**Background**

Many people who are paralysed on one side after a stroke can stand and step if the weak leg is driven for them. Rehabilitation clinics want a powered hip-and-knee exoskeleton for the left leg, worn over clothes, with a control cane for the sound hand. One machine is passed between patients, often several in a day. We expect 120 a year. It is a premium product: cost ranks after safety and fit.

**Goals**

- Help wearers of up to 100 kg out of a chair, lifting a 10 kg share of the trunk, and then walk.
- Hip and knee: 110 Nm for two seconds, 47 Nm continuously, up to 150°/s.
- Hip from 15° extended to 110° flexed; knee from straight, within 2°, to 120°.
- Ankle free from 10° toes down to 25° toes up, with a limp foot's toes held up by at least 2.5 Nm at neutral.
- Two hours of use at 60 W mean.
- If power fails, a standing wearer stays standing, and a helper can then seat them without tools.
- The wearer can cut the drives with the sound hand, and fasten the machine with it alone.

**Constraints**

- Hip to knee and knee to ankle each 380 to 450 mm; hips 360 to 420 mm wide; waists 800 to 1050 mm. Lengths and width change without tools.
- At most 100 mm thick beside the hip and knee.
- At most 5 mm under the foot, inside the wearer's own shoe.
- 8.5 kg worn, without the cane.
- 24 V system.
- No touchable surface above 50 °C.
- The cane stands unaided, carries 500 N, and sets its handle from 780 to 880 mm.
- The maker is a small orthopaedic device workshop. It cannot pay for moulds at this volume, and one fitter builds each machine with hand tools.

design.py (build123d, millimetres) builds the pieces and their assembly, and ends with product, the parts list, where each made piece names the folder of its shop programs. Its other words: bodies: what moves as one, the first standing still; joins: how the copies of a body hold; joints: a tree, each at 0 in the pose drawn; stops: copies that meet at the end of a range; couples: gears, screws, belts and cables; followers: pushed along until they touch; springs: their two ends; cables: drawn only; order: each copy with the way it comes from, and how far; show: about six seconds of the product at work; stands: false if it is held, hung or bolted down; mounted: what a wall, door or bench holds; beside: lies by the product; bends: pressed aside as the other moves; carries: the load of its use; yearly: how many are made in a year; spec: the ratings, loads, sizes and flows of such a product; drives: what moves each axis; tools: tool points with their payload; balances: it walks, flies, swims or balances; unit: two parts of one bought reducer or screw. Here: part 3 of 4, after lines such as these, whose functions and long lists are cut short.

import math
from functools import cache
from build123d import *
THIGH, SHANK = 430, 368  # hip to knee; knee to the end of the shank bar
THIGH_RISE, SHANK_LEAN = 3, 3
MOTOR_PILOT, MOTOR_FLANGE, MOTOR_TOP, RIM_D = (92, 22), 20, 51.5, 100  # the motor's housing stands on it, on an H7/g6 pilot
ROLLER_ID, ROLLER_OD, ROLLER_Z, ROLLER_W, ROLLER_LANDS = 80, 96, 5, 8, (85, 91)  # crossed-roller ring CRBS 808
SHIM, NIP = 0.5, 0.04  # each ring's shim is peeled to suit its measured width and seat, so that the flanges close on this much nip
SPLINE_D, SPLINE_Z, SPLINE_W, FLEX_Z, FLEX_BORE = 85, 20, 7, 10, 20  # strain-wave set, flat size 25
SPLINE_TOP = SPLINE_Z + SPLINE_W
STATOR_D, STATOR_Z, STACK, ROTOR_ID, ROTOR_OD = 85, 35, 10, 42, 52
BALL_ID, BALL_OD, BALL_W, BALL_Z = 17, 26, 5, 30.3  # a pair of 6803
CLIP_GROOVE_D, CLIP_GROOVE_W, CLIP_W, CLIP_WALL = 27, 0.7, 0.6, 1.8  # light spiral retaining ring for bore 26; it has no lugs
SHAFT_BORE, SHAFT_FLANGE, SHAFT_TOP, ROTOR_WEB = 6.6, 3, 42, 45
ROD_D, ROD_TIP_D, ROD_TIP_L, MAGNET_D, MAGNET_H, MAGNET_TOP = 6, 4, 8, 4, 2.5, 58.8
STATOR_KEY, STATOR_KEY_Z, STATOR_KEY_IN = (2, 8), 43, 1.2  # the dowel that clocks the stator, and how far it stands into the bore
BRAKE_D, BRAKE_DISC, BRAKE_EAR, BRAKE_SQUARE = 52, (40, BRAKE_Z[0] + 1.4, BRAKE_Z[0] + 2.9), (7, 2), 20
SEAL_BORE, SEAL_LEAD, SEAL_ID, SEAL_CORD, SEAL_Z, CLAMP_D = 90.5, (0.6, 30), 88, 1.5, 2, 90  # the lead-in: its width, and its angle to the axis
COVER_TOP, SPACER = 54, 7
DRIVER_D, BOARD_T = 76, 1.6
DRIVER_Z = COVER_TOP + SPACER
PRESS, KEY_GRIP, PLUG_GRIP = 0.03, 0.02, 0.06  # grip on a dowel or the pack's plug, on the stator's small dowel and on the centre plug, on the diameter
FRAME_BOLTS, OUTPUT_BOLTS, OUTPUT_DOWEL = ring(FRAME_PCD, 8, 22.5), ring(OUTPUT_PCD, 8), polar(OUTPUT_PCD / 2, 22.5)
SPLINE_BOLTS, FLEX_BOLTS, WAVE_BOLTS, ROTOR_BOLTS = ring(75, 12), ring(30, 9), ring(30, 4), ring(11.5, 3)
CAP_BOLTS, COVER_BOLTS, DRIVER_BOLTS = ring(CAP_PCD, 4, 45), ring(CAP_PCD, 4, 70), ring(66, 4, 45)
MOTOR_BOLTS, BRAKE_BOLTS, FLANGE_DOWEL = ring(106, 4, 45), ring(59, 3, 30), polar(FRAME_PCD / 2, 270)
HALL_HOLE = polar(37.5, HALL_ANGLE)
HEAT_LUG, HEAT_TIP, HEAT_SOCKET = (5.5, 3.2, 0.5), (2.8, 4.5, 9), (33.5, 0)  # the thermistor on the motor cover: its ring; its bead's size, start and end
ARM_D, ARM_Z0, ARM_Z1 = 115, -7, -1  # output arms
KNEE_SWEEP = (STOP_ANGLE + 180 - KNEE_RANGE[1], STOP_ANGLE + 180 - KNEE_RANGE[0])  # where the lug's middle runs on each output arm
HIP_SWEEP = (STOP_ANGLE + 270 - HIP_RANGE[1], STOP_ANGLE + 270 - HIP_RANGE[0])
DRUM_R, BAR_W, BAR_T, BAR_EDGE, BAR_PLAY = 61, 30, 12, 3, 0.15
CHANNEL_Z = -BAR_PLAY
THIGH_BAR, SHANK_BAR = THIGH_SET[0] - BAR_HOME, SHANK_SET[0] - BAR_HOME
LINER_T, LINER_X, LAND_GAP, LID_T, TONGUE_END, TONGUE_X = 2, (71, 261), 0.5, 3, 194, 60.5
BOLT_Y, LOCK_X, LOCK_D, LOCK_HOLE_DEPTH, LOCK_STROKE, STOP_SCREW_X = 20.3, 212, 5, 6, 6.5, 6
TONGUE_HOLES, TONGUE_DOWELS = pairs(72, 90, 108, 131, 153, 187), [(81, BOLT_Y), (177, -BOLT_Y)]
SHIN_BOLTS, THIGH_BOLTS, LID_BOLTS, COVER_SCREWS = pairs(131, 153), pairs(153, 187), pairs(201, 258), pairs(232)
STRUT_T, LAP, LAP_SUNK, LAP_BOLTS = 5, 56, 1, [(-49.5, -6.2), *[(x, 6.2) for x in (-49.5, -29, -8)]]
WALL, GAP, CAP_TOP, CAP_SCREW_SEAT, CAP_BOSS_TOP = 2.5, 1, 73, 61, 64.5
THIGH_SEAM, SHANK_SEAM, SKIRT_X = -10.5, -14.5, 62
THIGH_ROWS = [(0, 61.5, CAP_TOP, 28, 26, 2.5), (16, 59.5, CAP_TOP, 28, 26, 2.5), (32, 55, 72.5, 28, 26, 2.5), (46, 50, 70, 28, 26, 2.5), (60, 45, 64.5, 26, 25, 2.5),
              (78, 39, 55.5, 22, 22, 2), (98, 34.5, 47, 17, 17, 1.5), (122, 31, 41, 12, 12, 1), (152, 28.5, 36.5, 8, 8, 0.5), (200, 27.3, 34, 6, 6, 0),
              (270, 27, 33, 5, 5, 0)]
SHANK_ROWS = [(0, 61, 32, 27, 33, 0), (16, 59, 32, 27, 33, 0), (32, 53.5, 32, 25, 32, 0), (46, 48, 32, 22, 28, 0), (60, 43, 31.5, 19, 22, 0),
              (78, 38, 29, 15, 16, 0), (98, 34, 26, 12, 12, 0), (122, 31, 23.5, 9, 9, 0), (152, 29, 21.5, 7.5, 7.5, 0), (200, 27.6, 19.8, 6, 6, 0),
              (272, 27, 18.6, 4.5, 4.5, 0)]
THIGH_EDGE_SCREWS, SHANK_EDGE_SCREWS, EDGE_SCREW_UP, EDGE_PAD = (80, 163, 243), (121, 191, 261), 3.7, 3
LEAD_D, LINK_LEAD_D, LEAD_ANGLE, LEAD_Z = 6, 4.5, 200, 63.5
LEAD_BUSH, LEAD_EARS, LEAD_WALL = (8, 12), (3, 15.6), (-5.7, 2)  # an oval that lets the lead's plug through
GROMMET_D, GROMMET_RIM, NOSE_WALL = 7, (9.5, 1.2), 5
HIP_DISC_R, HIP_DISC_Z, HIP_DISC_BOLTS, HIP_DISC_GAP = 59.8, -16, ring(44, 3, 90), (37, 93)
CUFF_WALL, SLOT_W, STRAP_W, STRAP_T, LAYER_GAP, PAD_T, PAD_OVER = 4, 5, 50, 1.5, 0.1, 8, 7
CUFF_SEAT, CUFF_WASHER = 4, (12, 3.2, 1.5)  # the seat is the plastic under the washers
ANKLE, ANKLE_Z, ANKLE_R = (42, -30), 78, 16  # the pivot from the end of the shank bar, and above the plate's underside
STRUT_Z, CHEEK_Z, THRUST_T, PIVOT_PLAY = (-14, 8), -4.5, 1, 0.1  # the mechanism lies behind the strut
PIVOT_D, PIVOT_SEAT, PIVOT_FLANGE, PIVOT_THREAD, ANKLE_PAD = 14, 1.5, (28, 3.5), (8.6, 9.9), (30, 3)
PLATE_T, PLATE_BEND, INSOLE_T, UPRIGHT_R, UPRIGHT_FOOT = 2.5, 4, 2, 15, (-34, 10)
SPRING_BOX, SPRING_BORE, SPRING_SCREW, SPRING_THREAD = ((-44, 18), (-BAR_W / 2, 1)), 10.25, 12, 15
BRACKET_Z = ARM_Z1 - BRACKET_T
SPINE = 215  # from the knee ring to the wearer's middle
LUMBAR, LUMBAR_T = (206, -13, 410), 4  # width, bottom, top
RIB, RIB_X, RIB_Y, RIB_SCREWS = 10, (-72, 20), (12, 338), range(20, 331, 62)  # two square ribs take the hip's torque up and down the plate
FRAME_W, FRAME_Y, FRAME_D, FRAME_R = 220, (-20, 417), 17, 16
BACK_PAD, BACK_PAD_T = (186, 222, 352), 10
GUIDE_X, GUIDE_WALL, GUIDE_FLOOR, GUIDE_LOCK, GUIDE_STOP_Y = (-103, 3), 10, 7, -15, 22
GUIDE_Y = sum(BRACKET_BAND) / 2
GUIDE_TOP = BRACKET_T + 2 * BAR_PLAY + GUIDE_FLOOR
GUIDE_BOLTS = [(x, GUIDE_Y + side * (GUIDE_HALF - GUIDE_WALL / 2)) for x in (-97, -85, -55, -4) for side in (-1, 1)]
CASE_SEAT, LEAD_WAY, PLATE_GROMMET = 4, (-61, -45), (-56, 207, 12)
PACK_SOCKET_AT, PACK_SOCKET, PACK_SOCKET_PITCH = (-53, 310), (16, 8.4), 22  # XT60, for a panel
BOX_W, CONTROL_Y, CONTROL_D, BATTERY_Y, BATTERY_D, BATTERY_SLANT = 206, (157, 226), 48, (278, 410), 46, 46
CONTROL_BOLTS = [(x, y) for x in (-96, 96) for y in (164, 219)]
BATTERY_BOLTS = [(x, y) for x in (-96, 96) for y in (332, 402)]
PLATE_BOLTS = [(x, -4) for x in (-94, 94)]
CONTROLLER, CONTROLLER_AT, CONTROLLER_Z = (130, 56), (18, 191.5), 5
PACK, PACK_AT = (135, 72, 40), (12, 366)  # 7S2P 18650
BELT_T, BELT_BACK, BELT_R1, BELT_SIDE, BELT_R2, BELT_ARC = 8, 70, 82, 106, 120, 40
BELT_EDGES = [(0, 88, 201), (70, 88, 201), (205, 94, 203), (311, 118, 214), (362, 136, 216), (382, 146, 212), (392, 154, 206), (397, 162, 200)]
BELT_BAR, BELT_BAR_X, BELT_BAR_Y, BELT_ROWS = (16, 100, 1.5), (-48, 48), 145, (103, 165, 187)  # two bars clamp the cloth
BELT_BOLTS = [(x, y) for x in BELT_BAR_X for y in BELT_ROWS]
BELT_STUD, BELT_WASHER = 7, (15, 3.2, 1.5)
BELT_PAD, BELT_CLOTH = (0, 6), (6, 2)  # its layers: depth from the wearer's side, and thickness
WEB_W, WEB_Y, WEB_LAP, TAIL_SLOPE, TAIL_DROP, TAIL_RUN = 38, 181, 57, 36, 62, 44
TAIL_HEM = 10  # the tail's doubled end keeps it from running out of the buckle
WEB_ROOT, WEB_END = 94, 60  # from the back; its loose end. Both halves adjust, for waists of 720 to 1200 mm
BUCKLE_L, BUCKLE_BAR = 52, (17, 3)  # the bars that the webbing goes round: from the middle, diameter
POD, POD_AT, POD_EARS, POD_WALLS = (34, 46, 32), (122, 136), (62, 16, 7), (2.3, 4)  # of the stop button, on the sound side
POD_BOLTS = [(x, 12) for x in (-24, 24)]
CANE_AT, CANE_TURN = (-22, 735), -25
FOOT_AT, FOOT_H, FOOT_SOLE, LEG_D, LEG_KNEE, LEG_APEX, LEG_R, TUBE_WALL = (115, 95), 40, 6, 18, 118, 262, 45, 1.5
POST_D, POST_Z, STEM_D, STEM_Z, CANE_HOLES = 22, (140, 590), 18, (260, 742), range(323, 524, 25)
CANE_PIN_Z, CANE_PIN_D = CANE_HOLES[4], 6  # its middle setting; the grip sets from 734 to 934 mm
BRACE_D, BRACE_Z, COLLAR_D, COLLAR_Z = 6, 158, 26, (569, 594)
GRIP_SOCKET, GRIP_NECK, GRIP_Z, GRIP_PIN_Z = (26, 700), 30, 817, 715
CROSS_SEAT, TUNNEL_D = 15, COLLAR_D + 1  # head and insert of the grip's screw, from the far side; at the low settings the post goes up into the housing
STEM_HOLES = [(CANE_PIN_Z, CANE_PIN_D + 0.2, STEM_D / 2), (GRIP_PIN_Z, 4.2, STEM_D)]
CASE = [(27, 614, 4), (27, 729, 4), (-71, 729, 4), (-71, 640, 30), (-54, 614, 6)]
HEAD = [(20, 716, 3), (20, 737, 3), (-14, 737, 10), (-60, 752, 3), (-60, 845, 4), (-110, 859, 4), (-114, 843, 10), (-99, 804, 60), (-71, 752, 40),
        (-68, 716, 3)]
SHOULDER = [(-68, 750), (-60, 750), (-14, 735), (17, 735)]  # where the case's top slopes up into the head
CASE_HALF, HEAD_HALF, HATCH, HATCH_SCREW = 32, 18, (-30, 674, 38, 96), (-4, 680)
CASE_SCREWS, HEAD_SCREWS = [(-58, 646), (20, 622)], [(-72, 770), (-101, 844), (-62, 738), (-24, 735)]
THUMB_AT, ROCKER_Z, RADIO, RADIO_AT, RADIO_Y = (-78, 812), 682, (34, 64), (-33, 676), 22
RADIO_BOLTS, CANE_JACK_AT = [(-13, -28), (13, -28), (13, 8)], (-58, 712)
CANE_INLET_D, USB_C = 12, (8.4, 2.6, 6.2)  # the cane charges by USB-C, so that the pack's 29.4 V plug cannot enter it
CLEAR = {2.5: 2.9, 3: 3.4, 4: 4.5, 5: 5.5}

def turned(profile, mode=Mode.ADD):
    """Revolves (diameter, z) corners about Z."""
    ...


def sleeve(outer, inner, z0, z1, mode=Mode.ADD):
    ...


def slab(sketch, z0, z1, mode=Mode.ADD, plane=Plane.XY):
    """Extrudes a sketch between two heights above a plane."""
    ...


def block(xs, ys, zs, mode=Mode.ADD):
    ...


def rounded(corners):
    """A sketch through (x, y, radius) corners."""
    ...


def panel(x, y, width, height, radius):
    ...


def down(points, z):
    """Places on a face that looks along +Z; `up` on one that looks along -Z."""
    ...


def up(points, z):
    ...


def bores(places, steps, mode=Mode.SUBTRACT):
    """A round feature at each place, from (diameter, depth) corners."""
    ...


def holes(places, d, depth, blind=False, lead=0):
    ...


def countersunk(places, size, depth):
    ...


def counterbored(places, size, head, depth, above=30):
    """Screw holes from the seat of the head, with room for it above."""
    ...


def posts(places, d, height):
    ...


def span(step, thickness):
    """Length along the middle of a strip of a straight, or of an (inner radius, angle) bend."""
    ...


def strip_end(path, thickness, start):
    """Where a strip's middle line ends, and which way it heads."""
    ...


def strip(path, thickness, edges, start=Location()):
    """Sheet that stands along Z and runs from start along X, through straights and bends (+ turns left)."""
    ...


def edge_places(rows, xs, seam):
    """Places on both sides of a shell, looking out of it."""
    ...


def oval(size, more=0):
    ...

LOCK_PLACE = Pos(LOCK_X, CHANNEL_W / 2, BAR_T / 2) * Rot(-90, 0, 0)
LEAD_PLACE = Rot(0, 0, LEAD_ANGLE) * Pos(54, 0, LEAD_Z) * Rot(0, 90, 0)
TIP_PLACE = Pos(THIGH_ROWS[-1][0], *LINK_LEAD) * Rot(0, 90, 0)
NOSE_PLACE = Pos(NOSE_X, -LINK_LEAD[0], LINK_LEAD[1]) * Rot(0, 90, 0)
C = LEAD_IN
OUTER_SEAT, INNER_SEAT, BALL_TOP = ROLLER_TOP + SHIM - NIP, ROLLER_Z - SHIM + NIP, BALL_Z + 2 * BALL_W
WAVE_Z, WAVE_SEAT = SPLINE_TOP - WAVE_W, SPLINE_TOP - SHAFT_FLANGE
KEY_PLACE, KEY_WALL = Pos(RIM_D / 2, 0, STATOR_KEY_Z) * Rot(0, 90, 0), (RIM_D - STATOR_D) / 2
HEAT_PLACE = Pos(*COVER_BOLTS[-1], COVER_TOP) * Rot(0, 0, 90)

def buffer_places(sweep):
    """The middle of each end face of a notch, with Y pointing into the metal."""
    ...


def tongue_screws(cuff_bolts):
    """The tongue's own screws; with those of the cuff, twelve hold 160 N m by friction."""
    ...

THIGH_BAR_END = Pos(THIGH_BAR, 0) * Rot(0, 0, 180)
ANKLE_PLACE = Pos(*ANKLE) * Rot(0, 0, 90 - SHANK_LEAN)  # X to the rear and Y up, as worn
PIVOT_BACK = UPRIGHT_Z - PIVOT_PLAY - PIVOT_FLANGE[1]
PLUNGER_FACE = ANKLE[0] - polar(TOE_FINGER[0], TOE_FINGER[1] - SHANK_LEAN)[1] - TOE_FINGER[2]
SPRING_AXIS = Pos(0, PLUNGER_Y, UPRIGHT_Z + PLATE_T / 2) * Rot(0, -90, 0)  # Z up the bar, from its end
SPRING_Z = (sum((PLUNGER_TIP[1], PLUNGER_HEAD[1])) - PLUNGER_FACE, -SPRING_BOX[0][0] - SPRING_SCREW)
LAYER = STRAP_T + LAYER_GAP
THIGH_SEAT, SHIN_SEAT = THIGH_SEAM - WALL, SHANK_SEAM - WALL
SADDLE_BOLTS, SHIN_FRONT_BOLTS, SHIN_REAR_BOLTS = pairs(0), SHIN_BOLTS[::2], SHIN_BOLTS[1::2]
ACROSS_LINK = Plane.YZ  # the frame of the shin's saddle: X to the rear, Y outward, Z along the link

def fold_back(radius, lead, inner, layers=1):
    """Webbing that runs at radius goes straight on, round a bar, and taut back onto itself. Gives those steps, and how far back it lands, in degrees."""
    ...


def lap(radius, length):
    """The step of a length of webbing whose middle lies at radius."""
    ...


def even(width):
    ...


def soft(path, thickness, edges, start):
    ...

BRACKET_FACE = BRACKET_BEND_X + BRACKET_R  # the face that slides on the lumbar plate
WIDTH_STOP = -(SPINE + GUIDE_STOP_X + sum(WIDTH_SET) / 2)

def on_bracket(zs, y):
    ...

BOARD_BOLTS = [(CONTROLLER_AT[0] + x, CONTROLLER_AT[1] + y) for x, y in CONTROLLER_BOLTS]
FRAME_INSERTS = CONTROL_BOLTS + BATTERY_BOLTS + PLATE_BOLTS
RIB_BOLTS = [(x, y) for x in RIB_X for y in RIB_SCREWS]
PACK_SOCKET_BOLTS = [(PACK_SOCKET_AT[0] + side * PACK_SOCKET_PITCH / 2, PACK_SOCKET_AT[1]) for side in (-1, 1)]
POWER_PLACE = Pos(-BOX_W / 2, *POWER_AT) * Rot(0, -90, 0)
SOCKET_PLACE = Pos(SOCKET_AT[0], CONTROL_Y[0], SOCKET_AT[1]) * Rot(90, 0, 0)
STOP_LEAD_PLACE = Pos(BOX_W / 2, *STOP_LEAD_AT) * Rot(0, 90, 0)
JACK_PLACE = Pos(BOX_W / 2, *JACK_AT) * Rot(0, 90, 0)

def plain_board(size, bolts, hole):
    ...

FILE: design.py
STOP_PLACE, POD_LEAD_PLACE = (Pos(0, side * POD[1] / 2, POD[2] / 2 + 2) * Rot(-90 * side, 0, 0) for side in (1, -1))


@cache
def make_stop_pod():
    """Holds the stop button on the belt, under the wearer's good hand; the belt's cloth closes it"""
    (width, height, depth), (wall, roof) = POD, POD_WALLS
    with BuildPart() as pod:
        slab(panel(0, 0, width, height, 4), 0, depth)
        fillet(pod.edges().group_by(Axis.Z)[-1], 2.5)
        slab(panel(0, POD_BOLTS[0][1], *POD_EARS[:2], 6), 0, POD_EARS[2])
        slab(panel(0, (wall - roof) / 2, width - 2 * wall, height - wall - roof, 2), 0, depth - wall, Mode.SUBTRACT)
        holes([STOP_PLACE], 16.2, roof)
        holes([POD_LEAD_PLACE], GROMMET_D, wall)
        holes(up(POD_BOLTS, 0), 4, POD_EARS[2] - 1.2)
    return pod.part


# The belt's frame has X along the back toward the sound side, Y forward and Z up.
def belt_strip(layer):
    depth, thickness = layer
    wing = [(BELT_R2 + depth, BELT_ARC), BELT_SIDE, (BELT_R1 + depth, 90)]
    path = [*wing, 2 * BELT_BACK, *wing[::-1]]
    half = sum(span(step, thickness) for step in path) / 2
    knots = [(s * half / BELT_EDGES[-1][0], low, high) for s, low, high in BELT_EDGES[1:]]
    edges = [(half - s, low, high) for s, low, high in knots[::-1]] + [(half + s, low, high) for s, low, high in knots]
    return path, thickness, edges, round_waist(BELT_R2 + depth + thickness / 2, BELT_ARC)


WAIST = (BELT_BACK + BELT_R1 - BELT_R2, BELT_T + BELT_R1 + BELT_SIDE)  # centre of the belt's front curves
WEB_R = BELT_R2 + BELT_T


def round_waist(radius, angle, side=-1):
    """A place on a front curve of the belt, heading anticlockwise: rearward on the left (-1), forward on the sound side."""
    return Pos(side * WAIST[0], WAIST[1]) * Rot(0, 0, 180 - angle if side < 0 else angle) * Pos(radius, 0) * Rot(0, 0, 90)


POD_PLACE = Plane((BELT_BACK + BELT_R1 + BELT_T, *POD_AT), x_dir=(0, 1, 0), z_dir=(1, 0, 0)).location


def belt_cutouts(layer):
    """What is cut from a layer of the belt, at the back and under the pod: the cloth takes the screws, the pad clears their bars and washers."""
    cloth = layer == BELT_CLOTH
    with BuildSketch() as at_back:
        if cloth:
            with Locations(*BELT_BOLTS):
                Circle((BELT_STUD + 0.2) / 2)
        else:
            add([panel(x, BELT_BAR_Y, BELT_BAR[0] + 1, BELT_BAR[1] + 1, 4.5) for x in BELT_BAR_X])
    with BuildSketch() as at_pod:
        with Locations(*POD_BOLTS):
            Circle((CLEAR[3] if cloth else BELT_WASHER[0] + 2) / 2)
    return at_back.sketch, at_pod.sketch


def belt_layer(layer):
    with BuildPart() as belt:
        strip(*belt_strip(layer))
        for cutouts, plane in zip(belt_cutouts(layer), (Plane.XZ, Plane(POD_PLACE))):
            slab(cutouts, -BELT_T, 0, Mode.SUBTRACT, plane)
    return belt.part


@cache
def make_belt():
    return belt_layer(BELT_CLOTH)


@cache
def make_belt_pad():
    return belt_layer(BELT_PAD)


WEB_MIDDLE, WEB_FOLD = WEB_R + STRAP_T / 2, BUCKLE_BAR[1] / 2 + LAYER_GAP
WEB_START = BELT_ARC - math.degrees(WEB_LAP / WEB_R)
WEB_RETURN, WEB_BACK = fold_back(WEB_MIDDLE, WAIST[0] - BUCKLE_BAR[0], WEB_FOLD)


def web_strip():
    """The half of the front webbing that is set once to the wearer's waist. It is drawn about its own middle height, and turned over for the sound side."""
    side = WAIST[1] - WEB_ROOT
    path = [side, (WEB_R, -90), *WEB_RETURN, lap(WEB_MIDDLE + LAYER, WEB_END)]
    return path, STRAP_T, even(WEB_W), round_waist(WEB_MIDDLE, 0) * Rot(0, 0, 180) * Pos(-side, 0)


@cache
def make_belt_webbing():
    return soft(*web_strip())


def tail_strip():
    """The half that is sewn on the left wing's tip, and drawn tight through the buckle's ladder lock. Its loose end hangs over the hip."""
    inner = WEB_R + LAYER
    path = [(WEB_R, WEB_START - 90), *WEB_RETURN, (inner, 90 - WEB_BACK), TAIL_RUN]
    run = sum(span(step, STRAP_T) for step in path)
    fall = run - TAIL_RUN - span((inner, TAIL_DROP), STRAP_T)
    slope, high, square = math.tan(math.radians(TAIL_SLOPE)), WEB_W / math.cos(math.radians(TAIL_SLOPE)), WEB_W * math.sin(math.radians(TAIL_SLOPE))
    top, mitre = (lambda s: WEB_W / 2 - (s - fall) * slope), (high - WEB_W) / slope
    edges = [(0, -WEB_W / 2, WEB_W / 2), (fall - mitre, -WEB_W / 2, WEB_W / 2), (fall, WEB_W / 2 - high, WEB_W / 2),
             (run - square, top(run - square) - high, top(run - square)), (run, top(run) - 2, top(run))]
    return path, STRAP_T, edges, round_waist(WEB_MIDDLE, WEB_START) * Rot(0, 0, 180)


@cache
def make_belt_tail():
    return soft(*tail_strip())


def hem_place():
    """The upper corner of the tail's end, on its outer face, with X along the webbing."""
    path, thickness, edges, start = tail_strip()
    return strip_end(path, thickness, start) * Pos(0, -thickness / 2, edges[-1][2]) * Rot(90, 0, 0) * Rot(0, 0, -TAIL_SLOPE)


@cache
def make_tail_hem():
    with BuildPart() as hem:
        block((-TAIL_HEM, 0), (-WEB_W, 0), (0, STRAP_T))
    return hem.part


@cache
def make_buckle():
    """Side-release buckle for 38 mm webbing. At each end the webbing goes round a bar and out under a lip, which locks it."""
    (x, d), half, top = BUCKLE_BAR, WEB_W / 2 + 0.2, 7
    with BuildPart() as buckle:
        slab(panel(0, 0, BUCKLE_L, WEB_W + 8, 3), -2, top)
        chamfer(buckle.edges().group_by(Axis.Z)[-1], 1)
        for side in (-1, 1):
            block((side * (x - 6), side * (x + 5)), (-half, half), (-2, top), Mode.SUBTRACT)
            block((side * x, side * BUCKLE_L), (-half, half), (-2, 2 * WEB_FOLD + STRAP_T + 0.2), Mode.SUBTRACT)
            posts([Pos(side * x, -half, WEB_FOLD + STRAP_T / 2) * Rot(90, 0, 0)], d, 2 * half)
            slab(panel(0, side * (WEB_W / 2 + 4), 16, 8, 3), top - 2, top, Mode.SUBTRACT)
    return buckle.part


# ================================================================ Cane

LEG_REACH = math.hypot(*FOOT_AT)
LEG_SLOPE = math.atan2(LEG_APEX - LEG_KNEE, LEG_REACH)
LEG_CORNERS = [Vector(-FOOT_AT[0], -FOOT_AT[1], FOOT_SOLE), Vector(-FOOT_AT[0], -FOOT_AT[1], LEG_KNEE), Vector(0, 0, LEG_APEX),
               Vector(FOOT_AT[0], -FOOT_AT[1], LEG_KNEE), Vector(FOOT_AT[0], -FOOT_AT[1], FOOT_SOLE)]


def leg_bends():
    """Radius of each bend of a leg; the middle one brings the leg against the post."""
    a, b = (LEG_CORNERS[1] - LEG_CORNERS[2]).normalized(), (LEG_CORNERS[3] - LEG_CORNERS[2]).normalized()
    retreat = 1 / math.sin(math.radians(a.get_angle(b)) / 2) - 1
    return LEG_R, (POST_D + LEG_D) / 2 / abs((a + b).normalized().Y) / retreat, LEG_R


@cache
def make_cane_leg():
    with BuildLine() as path:
        here = LEG_CORNERS[0]
        for before, corner, after, radius in zip(LEG_CORNERS, LEG_CORNERS[1:], LEG_CORNERS[2:], leg_bends()):
            a, b = (corner - before).normalized(), (after - corner).normalized()
            back = radius * math.tan(math.radians(a.get_angle(b)) / 2)
            Line(here, corner - a * back)
            TangentArc(corner - a * back, here := corner + b * back, tangent=a)
        Line(here, LEG_CORNERS[-1])
    with BuildPart() as leg:
        with BuildSketch(Plane(LEG_CORNERS[0])):
            Circle(LEG_D / 2)
            Circle(LEG_D / 2 - TUBE_WALL, mode=Mode.SUBTRACT)
        sweep(path=path.line)
    return leg.part


BRACE_END = (LEG_APEX - BRACE_Z) / math.tan(LEG_SLOPE) - LEG_D / 2 / math.sin(LEG_SLOPE)
BRACE_MITRE = 90 - math.degrees(LEG_SLOPE)


@cache
def make_cane_brace():
    with BuildPart() as brace:
        with BuildSketch(Plane.YZ.offset(POST_D / 2)):
            Circle(BRACE_D / 2)
        extrude(amount=BRACE_END)
        split(bisect_by=Plane((BRACE_END, 0, 0), z_dir=(math.sin(LEG_SLOPE), 0, math.cos(LEG_SLOPE))), keep=Keep.BOTTOM)
    return brace.part


def across(zs, d):
    """Places for holes through a cane tube, along Y."""
    return [Pos(0, -d / 2, z) * Rot(90, 0, 0) for z in zs]


@cache
def make_cane_post():
    with BuildPart() as post:
        sleeve(POST_D, POST_D - 2 * TUBE_WALL, *POST_Z)
        holes(across(CANE_HOLES, POST_D), CANE_PIN_D + 0.2, POST_D / 2)
    return post.part


@cache
def make_cane_stem():
    with BuildPart() as stem:
        sleeve(STEM_D, STEM_D - 2 * TUBE_WALL, *STEM_Z)
        for z, d, depth in STEM_HOLES:
            holes(across([z], STEM_D), d, depth)
    return stem.part


@cache
def make_snap_button():
    """A V of spring strip inside the stem holds it out through the post; a thumb presses it in"""
    bore, t = STEM_D / 2 - TUBE_WALL - 0.45, 0.5
    with BuildPart() as button:
        slab(rounded([(-bore, 6, 0), (-bore, -6, 0), (0, -44, 0), (bore, 0, 0), (bore, 4, 0), (bore - t, 4, 0), (bore - t, 0, 0), (0, -41, 0), (t - bore, -6, 0),
                      (t - bore, 6, 0)]), -2.5, 2.5, plane=Plane.YZ)
        bores([Pos(0, -POST_D / 2 - 2.5, 0) * Rot(90, 0, 0)], [(CANE_PIN_D - 3, 0), (CANE_PIN_D, 1.5), (CANE_PIN_D, POST_D / 2 + 2.5 - bore + t)], Mode.ADD)
    return button.part


CANE_COLLAR = [(POST_D + 0.4, COLLAR_Z[0], C), (COLLAR_D, COLLAR_Z[0], C), (COLLAR_D, COLLAR_Z[1], 1), (STEM_D + 0.5, COLLAR_Z[1], C),
               (STEM_D + 0.5, POST_Z[1]), (POST_D + 0.4, POST_Z[1])]


@cache
def make_cane_collar():
    with BuildPart() as collar:
        turned(CANE_COLLAR)
    return collar.part


def tube_plug(head, bore):
    with BuildPart() as plug:
        turned([(0, -3), (head, -3, 0.8), (head, 0), (bore + 0.05, 0), (bore + 0.05, 12, 1), (bore - 4, 12), (bore - 4, 0), (0, 0)])
    return plug.part


@cache
def make_post_plug():
    return tube_plug(POST_D, POST_D - 2 * TUBE_WALL)


@cache
def make_stem_plug():
    """Guides the stem's lower end in the post"""
    return tube_plug(POST_D - 2 * TUBE_WALL - 0.4, STEM_D - 2 * TUBE_WALL)


@cache
def make_cane_foot():
    with BuildPart() as foot:
        turned([(0, 0), (34, 0, 2), (34, 8), (30, 10), (29, 20), (31, 20), (31, 23), (27, 24), (24, FOOT_H, 1), (0.97 * LEG_D, FOOT_H),
                (0.97 * LEG_D, FOOT_SOLE), (0, FOOT_SOLE)])
    return foot.part


SIDE = Plane.XZ  # the cane's profiles: X along its base, up, and toward the near side


@cache
def make_cane_grip():
    with BuildPart() as grip:
        slab(rounded([(13, 738, 0), (13, 756, 6), (-35, 782, 8), (-35, 812, 0), (-42, 841, 5), (-59.5, 839, 6), (-59.5, 753.5, 6), (-14, 738, 0)]),
             -GRIP_NECK / 2, GRIP_NECK / 2, plane=SIDE)
        fillet([e for e in grip.edges() if abs(abs(e.center().Y) - GRIP_NECK / 2) < 0.01 and e.center().Z > 739], 4)
        with BuildSketch(SIDE) as handle:
            with BuildLine():
                Spline((-52, GRIP_Z + 13), (-30, GRIP_Z + 15.5), (-5, GRIP_Z + 17), (25, GRIP_Z + 16), (44, GRIP_Z + 23))
                Polyline((44, GRIP_Z + 23), (48, GRIP_Z + 20), (48, GRIP_Z), (-52, GRIP_Z), (-52, GRIP_Z + 13))
            make_face()
        revolve(handle.sketch, Axis((0, 0, GRIP_Z), (1, 0, 0)))
        sleeve(GRIP_SOCKET[0], 0, GRIP_SOCKET[1], 744)
        holes([Pos(0, 0, GRIP_SOCKET[1]) * Rot(180, 0, 0)], STEM_D + 0.4, STEM_Z[1] - GRIP_SOCKET[1], lead=0.8)
        holes(across([GRIP_PIN_Z], GRIP_SOCKET[0]), CLEAR[4], GRIP_SOCKET[0])
    return grip.part

def cane_half(side):
    """Half of the cane's housing: the near one (+1) or the far one (-1)."""
    for outline, half in ((CASE, CASE_HALF), (HEAD, HEAD_HALF)):
        with BuildPart(mode=Mode.PRIVATE) as solid:
            slab(rounded(outline), 0, side * half, plane=SIDE)
            fillet(solid.faces().sort_by(Axis.Y)[0 if side > 0 else -1].edges(), 2.5)
        add(solid.part)
    top = CASE[1][1]
    slope = [[(x, -side * half, z) for x, z in ((SHOULDER[0][0], top - 2), *edge, (SHOULDER[-1][0], top - 2))]
             for half, edge in ((HEAD_HALF - 1, SHOULDER), (CASE_HALF - 2, [(x, top - 0.3) for x, _ in SHOULDER]))]
    add(Solid.make_loft([Wire.make_polygon(corners) for corners in slope], ruled=True))
    for outline, half in ((CASE, CASE_HALF), (HEAD, HEAD_HALF)):
        with BuildSketch() as room:
            add(rounded(outline))
            offset(amount=-2.2)
        slab(room.sketch, 0, side * (half - 2.2), Mode.SUBTRACT, SIDE)
    block((-15.5, CASE[0][0] - 1), (0, -side * CROSS_SEAT), (GRIP_PIN_Z - 8, CASE[1][1] - 1))  # the saddle round the grip's socket
    posts([SIDE.location * p for p in (up if side > 0 else down)([(0, GRIP_PIN_Z)], 0)], 11, CASE_HALF - 1)
    sleeve(TUNNEL_D, 0, CASE[0][1] - 1, GRIP_SOCKET[1], Mode.SUBTRACT)
    sleeve(GRIP_SOCKET[0] + 0.4, 0, GRIP_SOCKET[1], 745, Mode.SUBTRACT)
    for screws, half in ((CASE_SCREWS, CASE_HALF), (HEAD_SCREWS, HEAD_HALF)):
        posts([SIDE.location * p for p in (up if side > 0 else down)(screws, 0)], 9, half - 1)
    block((-75, -68), (-6.5, 6.5), (ROCKER_Z - 9.6, ROCKER_Z + 9.6), Mode.SUBTRACT)


def on_side(points, z):
    return [SIDE.location * p for p in down(points, z)]


GRIP_PIN_PLACE = SIDE.location * up([(0, GRIP_PIN_Z)], 0)[0]


def hatch_tongue(more=0):
    """It reaches under the housing's wall, where one screw holds it"""
    return panel(HATCH_SCREW[0] - 4.5, HATCH_SCREW[1], 18 + more, 12 + more, 2)


@cache
def make_cane_near_half():
    x, z, width, height = HATCH
    with BuildPart() as half:
        cane_half(1)
        counterbored(on_side(CASE_SCREWS + HEAD_SCREWS, 5), 3, 6.2, 6)
        holes([GRIP_PIN_PLACE], 5, CROSS_SEAT + 9)
        slab(panel(x, z, width + 5, height + 5, 4), CASE_HALF - 4.2, CASE_HALF - 1, plane=SIDE)
        slab(panel(x, z, width + 0.6, height + 0.6, 2.3), CASE_HALF - 2, CASE_HALF, Mode.SUBTRACT, SIDE)
        slab(panel(x, z - 4, width - 6, height - 14, 2), CASE_HALF - 6, CASE_HALF, Mode.SUBTRACT, SIDE)
        slab(hatch_tongue(0.6), CASE_HALF - 6, CASE_HALF - 2.2, Mode.SUBTRACT, SIDE)
        slab(hatch_tongue(0.6) & panel(x, z, width + 0.6, height, 2), CASE_HALF - 3, CASE_HALF, Mode.SUBTRACT, SIDE)
        countersunk(on_side([HATCH_SCREW], CASE_HALF), 3, 3)
        holes(on_side([THUMB_AT], HEAD_HALF), 12.2, 3)
    return half.part


RADIO_PLACE = SIDE.location * Pos(*RADIO_AT, -RADIO_Y)
HOLDER_AT, HOLDER_SEAT = (HATCH[0], HATCH[1] - 4), 3
CANE_JACK_PLACE = SIDE.location * up([CANE_JACK_AT], -CASE_HALF)[0]


@cache
def make_cane_far_half():
    with BuildPart() as half:
        cane_half(-1)
        holes(on_side(CASE_SCREWS + HEAD_SCREWS, 0), 4, 8)
        counterbored([GRIP_PIN_PLACE * Pos(0, 0, CROSS_SEAT)], 4, 7.6, 6)
        holes([CANE_JACK_PLACE], CANE_INLET_D + 0.2, 3)
        posts([RADIO_PLACE * p for p in down(RADIO_BOLTS, 0)], 6, CASE_HALF - RADIO_Y - 1)
        holes([RADIO_PLACE * p for p in down(RADIO_BOLTS, 0)], 3.5, 6)
        for z in (HOLDER_AT[1] - 40, HOLDER_AT[1] + 44):  # feet of the cell holder
            slab(panel(HOLDER_AT[0], z, 22, 5, 1), 1 - CASE_HALF, HOLDER_SEAT, plane=SIDE)
    return half.part


@cache
def make_cane_hatch():
    x, z, width, height = HATCH
    with BuildPart() as hatch:
        slab(panel(x, z, width, height, 2), CASE_HALF - 2, CASE_HALF, plane=SIDE)
        slab(panel(x - width / 2, z, 5, 22, 2), CASE_HALF - 1, CASE_HALF, Mode.SUBTRACT, SIDE)  # nail notch
        slab(hatch_tongue(), CASE_HALF - 8.2, CASE_HALF - 2.2, plane=SIDE)
        slab(hatch_tongue() & panel(x, z, width - 2, height, 2), CASE_HALF - 2.2, CASE_HALF - 2, plane=SIDE)
        holes(on_side([HATCH_SCREW], CASE_HALF - 2.2), 4, 6)
    return hatch.part


@cache
def make_radio_board():
    return plain_board(RADIO, RADIO_BOLTS, 2.7)


# ================================================================ Other bought parts

SCREW_HEADS = {"ISO4762": {2.5: (4.5, 2.5, 2), 3: (5.5, 3, 2.5), 4: (7, 4, 3), 5: (8.5, 5, 4)},
               "ISO7380": {2.5: (4.7, 1.4, 1.5), 3: (5.7, 1.65, 2), 4: (7.6, 2.2, 2.5)},
               "ISO10642": {3: (6.72, 1.86, 2), 4: (8.96, 2.48, 2.5), 5: (11.2, 3.1, 3)}}


@cache
def make_screw(kind, size, length):
    d, high, key = SCREW_HEADS[kind][size]
    head = {"ISO4762": [(size, 0), (d, 0), (d, high, size / 12), (0, high)],
            "ISO7380": [(size, 0), (d, 0), (d, high / 4), (0.8 * d, 0.7 * high), (0.45 * d, high), (0, high)],
            "ISO10642": [(size, -high), (d, 0), (0, 0)]}[kind]
    with BuildPart() as screw:
        turned([(0, -length), (size, -length, size / 8), *head])
        with BuildSketch(Plane.XY.offset(head[-1][1])):
            RegularPolygon(key / 2, 6, major_radius=False)
        extrude(amount=-0.55 * high, mode=Mode.SUBTRACT)
    return screw.part


@cache
def make_dowel(d, length):
    with BuildPart() as dowel:
        turned([(0, 0), (d, 0, d / 10), (d, length, d / 10), (0, length)])
    return dowel.part


@cache
def make_insert(size, length):
    with BuildPart() as insert:
        sleeve(size + 1, size, -length, 0)
    return insert.part


@cache
def make_nut(size, flats, height):
    with BuildPart() as nut:
        with BuildSketch():
            RegularPolygon(flats / 2, 6, major_radius=False)
            Circle(size / 2, mode=Mode.SUBTRACT)
        extrude(amount=height)
    return nut.part


@cache
def make_set_screw(size, length):
    with BuildPart() as screw:
        turned([(0, -length), (size, -length, size / 20), (size, 0), (0, 0)])
        with BuildSketch():
            RegularPolygon(size / 4, 6, major_radius=False)
        extrude(amount=-0.39 * length, mode=Mode.SUBTRACT)
    return screw.part


@cache
def make_lock_body():
    with BuildPart() as body:
        with BuildSketch():
            RegularPolygon(11 / 2, 6, major_radius=False)
        extrude(amount=4.5)
        turned([(0, -6), (8, -6, C), (8, 0), (0, 0)])
        holes([Pos(0, 0, 4.5)], LOCK_D + 0.06, 11)
    return body.part


@cache
def make_lock_pin():
    with BuildPart() as pin:
        turned([(0, -13), (LOCK_D, -13, 0.5), (LOCK_D, 4.5), (11, 4.5), (11, 6.5), (14, 7.5), (14, 10, 0.8), (0, 10)])
    return pin.part


@cache
def make_button(thread, bezel, behind):
    """A metal push button for a panel."""
    with BuildPart() as button:
        turned([(0, -behind), (thread, -behind), (thread, 0), (bezel, 0), (bezel, 1.8, 0.8),
                (0.66 * bezel, 1.8), (0.66 * bezel, 1), (0.6 * bezel, 1), (0.6 * bezel, 2.6, 0.5), (0, 2.6)])
    return button.part


@cache
def make_stop_button():
    with BuildPart() as button:
        turned([(0, -28), (16, -28), (16, 0), (22, 0), (22, 5), (14, 5), (14, 11), (30, 11, 1), (30, 20, 4), (0, 20)])
    return button.part


@cache
def make_lead_socket():
    with BuildPart() as socket:
        turned([(0, -12), (16, -12), (16, 0), (19, 0), (19, 3), (12, 3), (12, 11), (0, 11)])
    return socket.part


@cache
def make_lead_plug():
    with BuildPart() as plug:
        turned([(12, 3.5), (16, 3.5, 0.5), (16, 16, 0.5), (14, 16), (14, 32), (9, 42), (0, 42), (0, 11), (12, 11)])
    return plug.part


@cache
def make_lead_bush():
    """It grips the lead as it is pushed home, and its ears catch behind the wall."""
    inner, outer = LEAD_WALL
    with BuildPart() as bush:
        slab(oval(LEAD_BUSH), inner - 1.5, outer)
        slab(oval(LEAD_EARS), inner - 1.5, inner)
        slab(oval(LEAD_BUSH, 3), outer, outer + 1.5)
        turned([(0, outer + 1.5), (LEAD_D + 4, outer + 1.5), (LEAD_D + 1.6, 14), (0, 14)])
        holes([Pos(0, 0, 14)], LEAD_D, 24)
    return bush.part


@cache
def make_grommet(bore, wall, hole=GROMMET_D):
    rim, thick = GROMMET_RIM[0] - GROMMET_D + hole, GROMMET_RIM[1]
    with BuildPart() as grommet:
        turned([(bore, -wall - thick), (rim, -wall - thick, 0.5), (rim, -wall), (hole, -wall), (hole, 0), (rim, 0), (rim, thick, 0.5), (bore, thick)])
    return grommet.part


@cache
def make_pack_socket():
    with BuildPart() as socket:
        slab(panel(0, 0, *PACK_SOCKET, 1), -9, 8)
        slab(panel(0, 0, PACK_SOCKET_PITCH + 6, PACK_SOCKET[1] + 2, 3), 0, 2)
        slab(panel(0, 0, *[size - 2 for size in PACK_SOCKET], 1), 1, 8, Mode.SUBTRACT)
        holes(down([(side * PACK_SOCKET_PITCH / 2, 0) for side in (-1, 1)], 2), CLEAR[2.5], 2)
    return socket.part


@cache
def make_pack_plug():
    with BuildPart() as plug:
        slab(panel(0, 0, *[size - 2 + PRESS for size in PACK_SOCKET], 1), 1, 8)  # it is a friction fit
        slab(panel(0, 0, *PACK_SOCKET, 1), 8, 16)
    return plug.part


@cache
def make_charge_jack():
    with BuildPart() as jack:
        turned([(0, -13), (6.5, -13), (6.5, -8), (8, -8), (8, 0), (10, 0), (10, 2), (5.6, 2), (5.6, -7), (0, -7)])
    return jack.part


@cache
def make_cane_inlet():
    with BuildPart() as inlet:
        turned([(0, -13), (10, -13), (10, -8), (CANE_INLET_D, -8), (CANE_INLET_D, 0), (15, 0), (15, 1.5, 0.5), (0, 1.5)])
        slab(oval(USB_C[1::-1]), 1.5 - USB_C[2], 1.5, Mode.SUBTRACT)
    return inlet.part


@cache
def make_rocker():
    with BuildPart() as rocker:
        block((-9.5, 9.5), (-6.35, 6.35), (-11, 0))
        block((-10.5, 10.5), (-7.5, 7.5), (0, 2))
        for side in (-1, 1):  # its barbs
            slab(rounded([(side * 9, -2.25, 0), (side * 10.4, -2.25, 0), (side * 9, -9, 0)]), -4, 4, plane=Plane.XZ)
        slab(rounded([(-8.3, 2, 0), (8.3, 2, 0), (8.3, 5, 0), (-8.3, 3, 0)]), -5, 5, plane=Plane.XZ)
    return rocker.part


@cache
def make_cell_holder():
    with BuildPart() as holder:
        block((-10.5, 10.5), (-42, 46), (0, 2))
        block((-10.5, 10.5), (-38, 38), (0, 15))
        block((-9.6, 9.6), (-32.5, 32.5), (1.6, 16), Mode.SUBTRACT)
    return holder.part


@cache
def make_cell():
    with BuildPart() as cell:
        turned([(0, 0), (18.4, 0, 0.4), (18.4, 63.8, 0.4), (6.6, 63.8), (6.6, 65), (0, 65)])
    return cell.part


# ================================================================ Frames, as worn

lean = math.radians(SHANK_LEAN)
KNEE_Z = ANKLE_Z + (SHANK + ANKLE[0]) * math.cos(lean) - ANKLE[1] * math.sin(lean)
sagittal = Plane.XZ.location
knee = Pos(0, 0, KNEE_Z) * sagittal * Rot(0, 0, THIGH_RISE)  # X toward the hip
thigh = knee * Pos(THIGH, 0) * Rot(0, 0, 180)
shank = Pos(0, 0, KNEE_Z) * sagittal * Rot(0, 0, 270 + SHANK_LEAN)
bar_foot = shank * Pos(SHANK, 0)
ankle = bar_foot * ANKLE_PLACE
foot = Pos(ankle.position.X, 0, 0)
pelvis = Pos(thigh.position) * sagittal
back = Plane(thigh.position + Vector(BRACKET_FACE - BAR_PLAY, SPINE, 0), x_dir=(0, 1, 0), z_dir=(1, 0, 0)).location
waist = back * Pos(0, 0, -FRAME_D) * Rot(-90, 0, 0)
cane = Pos(*CANE_AT) * Rot(0, 0, CANE_TURN)
KNEE_FLEXION, HIP_FLEXION = 90 + SHANK_LEAN - THIGH_RISE, 90 - THIGH_RISE
OUT, IN, UP = (0, -1, 0), (0, 1, 0), (0, 0, 1)


def at(frame, *local):
    return [round(v, 3) for v in (frame * Pos(*local)).position]


def way(frame, *local):
    return [round(v, 5) for v in ((frame * Pos(*local)).position - frame.position).normalized()]


# ================================================================ Where each copy goes, on which body, and in which order

# Every screw in a metal thread goes in with medium thread-locker, which also seals the through holes of the drives.
SCREWS = {"Spline screw": ("ISO7380", 3, 12), "Flexspline screw": ("ISO4762", 4, 10), "Wave screw": ("ISO4762", 3, 6), "Rotor screw": ("ISO4762", 2.5, 8),
          "Motor screw": ("ISO4762", 3, 8), "Button screw": ("ISO7380", 3, 8), "Driver screw": ("ISO7380", 2.5, 12), "Frame screw": ("ISO10642", 4, 12),
          "Output screw": ("ISO4762", 4, 16), "Tongue screw": ("ISO10642", 3, 16), "Stop screw": ("ISO4762", 3, 6), "Cap screw": ("ISO4762", 3, 16),
          "Edge screw": ("ISO7380", 2.5, 6), "Thigh cover screw": ("ISO10642", 3, 20), "Shank cover screw": ("ISO10642", 3, 25),
          "Thigh cuff screw": ("ISO4762", 3, 25), "Shin cuff screw": ("ISO4762", 3, 30), "Strut screw": ("ISO10642", 3, 8), "Pivot screw": ("ISO10642", 5, 16),
          "Guide screw": ("ISO7380", 4, 12), "Rib screw": ("ISO10642", 3, 12), "Case screw": ("ISO4762", 3, 12), "Short screw": ("ISO10642", 3, 8),
          "Grip screw": ("ISO4762", 4, 35), "Board screw": ("ISO7380", 3, 10), "Belt screw": ("ISO7380", 3, 20), "Brake screw": ("ISO7380", 2.5, 5)}
places, joins = {}, []
bodies = {name: [] for name in ("foot", "shank bar", "toe plunger", "shank", "shank lock", "knee", "knee rotor", "brake release", "thigh", "thigh lock",
                                "hip rotor", "pelvis", "back", "width lock")}


def fit(body, piece, *where):
    """Places copies of a piece on a body, and gives their names."""
    taken = places.setdefault(piece, [])
    names = [f"{piece}-{len(taken) + k + 1}" for k in range(len(where))]
    taken += where
    bodies[body] += names
    return names


def put(names, source=None, travel=60, **more):
    return {"put": names, **({"from": list(source), "travel": travel} if source else {}), **more}


def group(name, *steps):
    return {"group": name, "steps": list(steps)}


def joined(names, others, how):
    joins.extend([a, b, how] for a in names for b in others)
    return names


def screws(body, piece, frame, where):
    """One step for screws that all point one way."""
    return put(fit(body, piece, *[frame * p for p in where]), way(frame * where[0], 0, 0, 1), SCREWS[piece][2] + 25)


def inserts(body, piece, host, frame, where):
    # They are melted in and hold by their knurl
    return put(joined(fit(body, piece, *[frame * p for p in where]), host, "press"), way(frame * where[0], 0, 0, 1), 8)


def drive(name, body, f, output, o):
    """The groups of one drive: its housing on body in frame f, its output on another in frame o."""
    rotor = name + " rotor"
    housing, motor, out = fit(body, "Drive housing", f), fit(body, "Motor housing", f), fit(output, "Output hub", o)
    shaft, hub, cover = fit(rotor, "Rotor shaft", f), fit(rotor, "Rotor hub", f), fit(body, "Motor cover", f)
    plug = joined(fit(output, "Centre plug", o), out, "press")
    rod = joined(fit(output, "Encoder rod", o), plug, "glue")
    # Bearing rings are light press fits (k5, K6) between shoulders, drawn at their nominal sizes
    bearing = lambda z: (joined(fit(body, "Rotor bearing outer ring", f * Pos(0, 0, z)), motor, "press")
                         + joined(fit(rotor, "Rotor bearing inner ring", f * Pos(0, 0, z)), shaft, "press"))
    brake = [put(fit(body, "Brake", f) + fit(rotor, "Brake disc", f) + fit("brake release", "Brake lever", f), OUT, 30),
             screws(body, "Brake screw", f, down(BRAKE_BOLTS, COVER_TOP + BRAKE_EAR[1]))] if name == "knee" else []
    return [
        group(name + " output", put(out), put(plug, IN, 20),
              put(joined(fit(output, "Output bearing inner ring", o * Pos(0, 0, ROLLER_Z)), out, "press")
                  + joined(fit(body, "Output bearing outer ring", f * Pos(0, 0, ROLLER_Z)), housing, "press"), IN, 25),
              put(fit(output, "Flexspline", o), OUT, 30), screws(output, "Flexspline screw", o, down(FLEX_BOLTS, FLEX_Z + 3))),
        group(name + " clamp", put(joined(fit(output, "Clamp ring", o), out, "press")), put(fit(output, "Output seal", o * Pos(0, 0, SEAL_Z)), IN, 10)),
        # The bearing is pressed home before any teeth meet; the round flexspline is then meshed in sight.
        group(name + " gear", put(housing), put(fit(body, "Outer shim", f * Pos(0, 0, OUTER_SEAT - SHIM)), IN, 20), put([f"@{name} output"], IN, 35),
              put(fit(output, "Inner shim", o * Pos(0, 0, INNER_SEAT)), IN, 15), put([f"@{name} clamp"], IN, 15),
              put(fit(body, "Circular spline", f), OUT, 20), screws(body, "Spline screw", f, down(SPLINE_BOLTS, SPLINE_TOP))),
        group(rotor, put(hub), put(joined(fit(rotor, "Motor rotor", f * Pos(0, 0, STATOR_Z)), hub, "glue"), IN, 15)),
        # The rotor stands in its bearings before the stator comes, and that is guided by its bore before the magnets reach it.
        # The stator's dowel is pressed in against a gauge in that bore.
        group(name + " motor", put(motor),
              put(joined(fit(body, "Stator dowel", f * KEY_PLACE * Pos(0, 0, -KEY_WALL - STATOR_KEY_IN)), motor, "press"), way(f, 1, 0, 0), 12),
              put(bearing(BALL_Z + BALL_W), IN, 35), put(bearing(BALL_Z), IN, 30),
              put(joined(fit(body, "Circlip", f * Pos(0, 0, BALL_Z - CLIP_W)), motor, "snap"), IN, 25), put(shaft, IN, 35),
              put(["@" + rotor], OUT, 25), screws(rotor, "Rotor screw", f, down(ROTOR_BOLTS, ROTOR_WEB)),
              put(joined(fit(body, "Motor stator", f), motor, "glue"), OUT, 30),
              put(fit(rotor, "Wave generator", f), IN, 20), screws(rotor, "Wave screw", f, up(WAVE_BOLTS, WAVE_Z))),
        group(name + " rod", put(rod), put(joined(fit(output, "Encoder magnet", o * Pos(0, 0, MAGNET_TOP - MAGNET_H)), rod, "glue"), OUT, 8)),
        # The wave generator goes in last, with the motor, turned by hand as it enters.
        group(name + " drive", put([f"@{name} gear"]), put([f"@{name} motor"], OUT, 25), screws(body, "Motor screw", f, down(MOTOR_BOLTS, MOTOR_FLANGE)),
              put([f"@{name} rod"], OUT, 65), put(cover, OUT, 20), put(fit(body, "Cover thermistor", f * HEAT_PLACE), OUT, 15),
              screws(body, "Button screw", f, down(COVER_BOLTS[:-1], COVER_TOP) + [HEAT_PLACE * Pos(0, 0, HEAT_LUG[2])]), *brake,
              put(joined(fit(body, "Hall bush", f * Pos(*HALL_HOLE, MOTOR_TOP - 1)), cover, "glue"), OUT, 8),
              put(fit(body, "Board spacer", *[f * p for p in down(DRIVER_BOLTS, COVER_TOP)]), OUT, 12),
              put(fit(body, "Driver board", f * Pos(0, 0, DRIVER_Z)), OUT, 10), screws(body, "Driver screw", f, down(DRIVER_BOLTS, DRIVER_Z + BOARD_T))),
        group(name + " unit", put([f"@{name} drive"]), put(joined(fit(body, "Flange dowel", f * Pos(*FLANGE_DOWEL, 0.5)), housing, "press"), IN, 20),
              put(fit(body, "Hip arm" if name == "hip" else "Thigh bar", f), IN, 25), screws(body, "Frame screw", f, up(FRAME_BOLTS, 0)),
              put(joined(fit(output, "Output dowel", o * Pos(*OUTPUT_DOWEL, ARM_Z0)), out, "press"), IN, 20))]


def channel(body, f):
    """A channel with its liners, dowels and lid."""
    own = fit(body, "Channel", f)
    liners = [f * Pos(0, y, BAR_T / 2) * Rot(-90, 0, 0) for y in (BAR_W / 2 + BAR_PLAY, -BAR_W / 2 - BAR_PLAY - LINER_T)]
    return group(body + " channel", put(own), put(fit(body, "Liner", *liners), IN, 20),
                 put(joined(fit(body, "Tongue dowel", *[f * p for p in down(TONGUE_DOWELS, -6)]), own, "press"), IN, 12),
                 put(fit(body, "Channel lid", f * Pos(0, 0, CHANNEL_Z - LID_T)), IN, 15), screws(body, "Button screw", f, up(LID_BOLTS, CHANNEL_Z - LID_T)))


def lock(body, pin_body, place):
    return put(fit(body, "Lock body", place) + fit(pin_body, "Lock pin", place), way(place, 0, 0, 1), 30)


def buffers(body, arm, f, sweep):
    return put(joined(fit(body, "Stop buffer", *[f * p for p in buffer_places(sweep)]), arm, "glue"), OUT, 12)


def closing(body, f, rows, seam, edge_screws):
    """The inner cover of a link, and the screws that hold it and the shell."""
    name, edges = body.capitalize() + " cover", edge_places(rows, edge_screws, seam)
    cover = fit(body, name, f)
    return [group(body + " cover", put(cover), *[inserts(body, "Small insert", cover, f, [p * Pos(0, 0, -EDGE_PAD)]) for p in edges]),
            put([f"@{body} cover"], IN, 25), screws(body, name + " screw", f, up(COVER_SCREWS, seam - WALL)),
            *[screws(body, "Edge screw", f, [p * Pos(0, 0, -1)]) for p in edges]]


def cuff(body, name, f, bolts, seat, tab):
    shell, strap = fit(body, name + " cuff", f), fit(body, name + " strap", f)
    if name == "Thigh":
        mount = [put(fit(body, "Thigh saddle", *[f * Pos(x, 0) for x, _ in bolts[::2]]), IN, 25), put(shell, IN, 20)]
    else:
        mount = [group("shin cuff", put(shell), put(fit(body, "Shin saddle", f * ACROSS_LINK.location), way(f, 1, 0, 0), 60)), put(["@shin cuff"], IN, 25),
                 screws(body, "Shin cuff screw", f, up(SHIN_FRONT_BOLTS, seat - CUFF_SEAT)),
                 put(fit(body, "Cuff spacer", *[f * p for p in up(bolts, seat)]), IN, 20)]
    return [*mount, put(fit(body, "Cuff washer", *[f * p for p in up(bolts, seat - CUFF_SEAT)]), IN, 20),
            screws(body, name + " cuff screw", f, up(bolts, seat - CUFF_SEAT - CUFF_WASHER[2])),
            # The strap's rear end is wound round its bridge and sewn onto itself. The front end pulls out of its slot, tab and all, to let the leg in.
            put(joined(strap, shell, "tie"), in_place="threaded"), put(joined(fit(body, tab, f), strap, "sew"), in_place="threaded"),
            # The pad clings to hook tape that is glued in the cuff, and peels off for washing and to bare the screws
            put(joined(fit(body, name + " pad", f), shell, "glue"), IN, 30)]


def in_panel(body, piece, nut, place, wall):
    return [put(fit(body, piece, place), way(place, 0, 0, 1), 35),
            put(fit(body, nut, place * Pos(0, 0, -wall) * Rot(180, 0, 0)), way(place, 0, 0, -1), 28 if "Thumb" not in piece else 15)]


def leg():
    shank_arm, bracket = fit("shank", "Shank arm", shank), fit("pelvis", "Pelvic bracket", pelvis)
    plate, pivot, spring, upward = fit("foot", "Footplate", foot), fit("shank bar", "Ankle pivot", ankle), bar_foot * SPRING_AXIS, way(shank, -1, 0, 0)
    in_shell = lambda body, piece, shell, place: put(joined(fit(body, piece, place), [shell], "snap"), way(place, 0, 0, 1), 20)
    return [
        *drive("hip", "thigh", thigh, "pelvis", pelvis), *drive("knee", "knee", knee, "shank", shank), channel("thigh", thigh), channel("shank", shank),
        group("shank bar", put(fit("shank bar", "Shank bar", bar_foot)), put(fit("shank bar", "Ankle strut", bar_foot), IN, 15),
              screws("shank bar", "Strut screw", bar_foot, up(LAP_BOLTS, LAP_SUNK)),
              put(fit("toe plunger", "Toe plunger", spring * Pos(0, 0, -PLUNGER_FACE)), upward, 75),
              put(fit("shank bar", "Toe spring", spring * Pos(0, 0, SPRING_Z[0])), upward, 60),
              put(fit("shank bar", "Spring screw", spring * Pos(0, 0, -SPRING_BOX[0][0])), upward, 20)),
        group("shank", put(shank_arm), buffers("shank", shank_arm, shank, KNEE_SWEEP), put(["@shank channel"], OUT, 25),
              screws("shank", "Tongue screw", shank, up(tongue_screws(SHIN_BOLTS), ARM_Z0)),
              put(["@shank bar"], way(shank, 1, 0, 0), 130), screws("shank bar", "Stop screw", bar_foot, down([(STOP_SCREW_X - SHANK_BAR, 0)], BAR_T)),
              lock("shank", "shank lock", shank * LOCK_PLACE)),
        group("bracket", put(bracket), buffers("pelvis", bracket, pelvis, HIP_SWEEP)),
        group("foot", put(plate), put(joined(fit("foot", "Insole", foot * Pos(0, 0, PLATE_T)), plate, "glue"), UP, 10)),
        put(["@hip unit"]), put(["@thigh channel"], OUT, 25), screws("thigh", "Tongue screw", thigh, up(tongue_screws(THIGH_BOLTS), ARM_Z0)),
        put(["@knee unit"], way(thigh, 1, 0, 0), 145), screws("knee", "Stop screw", knee * THIGH_BAR_END, down([(STOP_SCREW_X, 0)], BAR_T)),
        lock("thigh", "thigh lock", thigh * LOCK_PLACE),
        put(fit("thigh", "Thigh shell", thigh), OUT, 80), screws("thigh", "Cap screw", thigh, down(CAP_BOLTS, CAP_SCREW_SEAT)),
        in_shell("thigh", "Lead bush", "Thigh shell-1", thigh * LEAD_PLACE), in_shell("thigh", "Tip grommet", "Thigh shell-1", thigh * TIP_PLACE),
        *closing("thigh", thigh, THIGH_ROWS, THIGH_SEAM, THIGH_EDGE_SCREWS),
        put(["@shank"], IN, 80), screws("shank", "Output screw", shank, up(OUTPUT_BOLTS, ARM_Z0)),
        put(fit("shank", "Shank shell", shank), OUT, 80), *closing("shank", shank, SHANK_ROWS, SHANK_SEAM, SHANK_EDGE_SCREWS),
        put(fit("knee", "Knee cap", knee), OUT, 65), screws("knee", "Cap screw", knee, down(CAP_BOLTS, CAP_SCREW_SEAT)),
        in_shell("knee", "Nose bush", "Knee cap-1", knee * NOSE_PLACE),
        put(["@bracket"], IN, 25), screws("pelvis", "Output screw", pelvis, up(OUTPUT_BOLTS, BRACKET_Z)),
        put(fit("pelvis", "Hip disc", pelvis), IN, 20), screws("pelvis", "Tongue screw", pelvis, up(HIP_DISC_BOLTS, HIP_DISC_Z)),
        put(fit("shank bar", "Thrust washer", ankle * Pos(0, 0, CHEEK_Z - THRUST_T)), IN, 15), put(["@foot"], IN, 15), put(pivot, IN, 15),
        screws("shank bar", "Pivot screw", ankle, up([(0, 0)], PIVOT_BACK)),
        put(joined(fit("shank bar", "Ankle pad", ankle * Pos(0, 0, PIVOT_BACK - ANKLE_PAD[1])), pivot, "glue"), IN, 10),
        *cuff("thigh", "Thigh", thigh, THIGH_BOLTS, THIGH_SEAT, "Strap tab"), *cuff("shank", "Shin", shank, SHIN_REAR_BOLTS, SHIN_SEAT, "Shin tab")]


def back_unit():
    rear, front = way(back, 0, 0, 1), way(back, 0, 0, -1)
    plate, frame, belt = fit("back", "Lumbar plate", back), fit("back", "Back frame", back), fit("back", "Belt", waist)
    web, at_pod, bar_z = waist * Pos(0, 0, WEB_Y), waist * POD_PLACE, -FRAME_D - BELT_CLOTH[1] - BELT_BAR[2]
    webbing, tail = (joined(fit("back", piece, place), belt, "sew") for piece, place in (("Belt webbing", web * Rot(0, 180, 0)), ("Belt tail", web)))
    pod, case, socket = fit("back", "Stop pod", at_pod), fit("back", "Control case", back), fit("back", "Pack socket", back * Pos(PACK_SOCKET_AT))
    button = at_pod * STOP_PLACE
    bush = lambda place, host: put(joined(fit("back", "Stop lead bush", place), host, "snap"), way(place, 0, 0, 1), 12)
    return [
        group("back frame", put(frame), inserts("back", "Insert", frame, back, down(FRAME_INSERTS, -LUMBAR_T))),
        group("control case", put(case), *in_panel("back", "Lead socket", "Panel nut", back * SOCKET_PLACE, 2),
              *in_panel("back", "Power button", "Power button nut", back * POWER_PLACE, 2.3), bush(back * STOP_LEAD_PLACE, case)),
        group("battery case", put(fit("back", "Battery case", back)), *in_panel("back", "Charge jack", "Jack nut", back * JACK_PLACE, 2.3),
              put(fit("back", "Battery", back * Pos(*PACK_AT, BATTERY_D - 2 - PACK[2])), front, 50)),
        group("stop pod", put(pod), inserts("back", "Insert", pod, at_pod, up(POD_BOLTS, 0)), put(fit("back", "Stop button", button), UP, 35),
              put(fit("back", "Panel nut", button * Pos(0, 0, -POD_WALLS[1]) * Rot(180, 0, 0)), path=[[0, 0, -26], [0, -32, 0]]), bush(at_pod * POD_LEAD_PLACE, pod)),
        # The pack's socket and its two leads are laid on the bare plate and plugged into the board before the frame or a case covers them.
        group("back", put(plate), put(joined(fit("back", "Lumbar rib", *[back * Pos(x, 0, -LUMBAR_T) for x in RIB_X]), plate, "glue"), front, 15),
              screws("back", "Rib screw", back, down(RIB_BOLTS, 0)), put(socket, rear, 20), screws("back", "Edge screw", back, down(PACK_SOCKET_BOLTS, 2)),
              put(joined(fit("back", "Plate grommet", back * Pos(PLATE_GROMMET[:2])), plate, "snap"), rear, 12),
              put(fit("back", "Control spacer", *[back * p for p in down(BOARD_BOLTS, 0)]), rear, 15),
              put(fit("back", "Bracket guide", back), rear, 20), screws("back", "Guide screw", back, up(GUIDE_BOLTS, -LUMBAR_T)),
              put(fit("back", "Control board", back * Pos(*CONTROLLER_AT, CONTROLLER_Z)), rear, 20),
              screws("back", "Board screw", back, down(BOARD_BOLTS, CONTROLLER_Z + BOARD_T)),
              put(joined(fit("back", "Pack cushion", back * Pos(*PACK_AT)), plate, "glue"), rear, 15),
              put(["@back frame"], front, 25), screws("back", "Button screw", back, down(PLATE_BOLTS, 0)),
              put(["@control case"], rear, 50), screws("back", "Case screw", back, down(CONTROL_BOLTS, CASE_SEAT)),
              put(joined(fit("back", "Pack plug", back * Pos(PACK_SOCKET_AT)), socket, "press"), rear, 15),
              put(["@battery case"], rear, 50), screws("back", "Case screw", back, down(BATTERY_BOLTS, CASE_SEAT)),
              *[put(joined(fit("back", pad, back * Pos(0, 0, -FRAME_D - BACK_PAD_T)), frame, "glue"), front, 20) for pad in ("Back pad", "Sacral pad")]),
        put(["@back"], IN, 160), put(fit("pelvis", "Stop screw", pelvis * on_bracket([WIDTH_STOP], GUIDE_Y + GUIDE_STOP_Y)[0]), rear, 30),
        lock("back", "width lock", back * Pos(GUIDE_LOCK, GUIDE_Y, GUIDE_TOP)),
        put(joined(fit("back", "Lead plug", back * SOCKET_PLACE), ["Lead socket-1"], "press"), (0, 0, -1), 20),  # it latches, push-pull
        put(belt, front, 20), put(fit("back", "Belt bar", *[back * Pos(x, 0, bar_z) for x in BELT_BAR_X]), front, 15),
        screws("back", "Belt screw", back, up(BELT_BOLTS, bar_z)),
        put(["@stop pod"], IN, 20), put(fit("back", "Belt washer", *[at_pod * p for p in up(POD_BOLTS, -BELT_CLOTH[1])]), OUT, 15),
        screws("back", "Button screw", at_pod, up(POD_BOLTS, -BELT_CLOTH[1] - BELT_WASHER[2])),
        put(joined(fit("back", "Belt pad", waist), belt, "glue"), UP, 140),
        # The buckle hangs in the two halves of the webbing by its ladder locks. It parts in the middle
        group("buckle", put(fit("back", "Buckle", web * Pos(0, WAIST[1] + WEB_MIDDLE) * Rot(-90, 0, 0))), put(webbing, in_place="threaded")),
        put(["@buckle"], front, 30), put(tail, in_place="threaded"), put(joined(fit("back", "Tail hem", web * hem_place()), tail, "sew"), OUT, 10)]
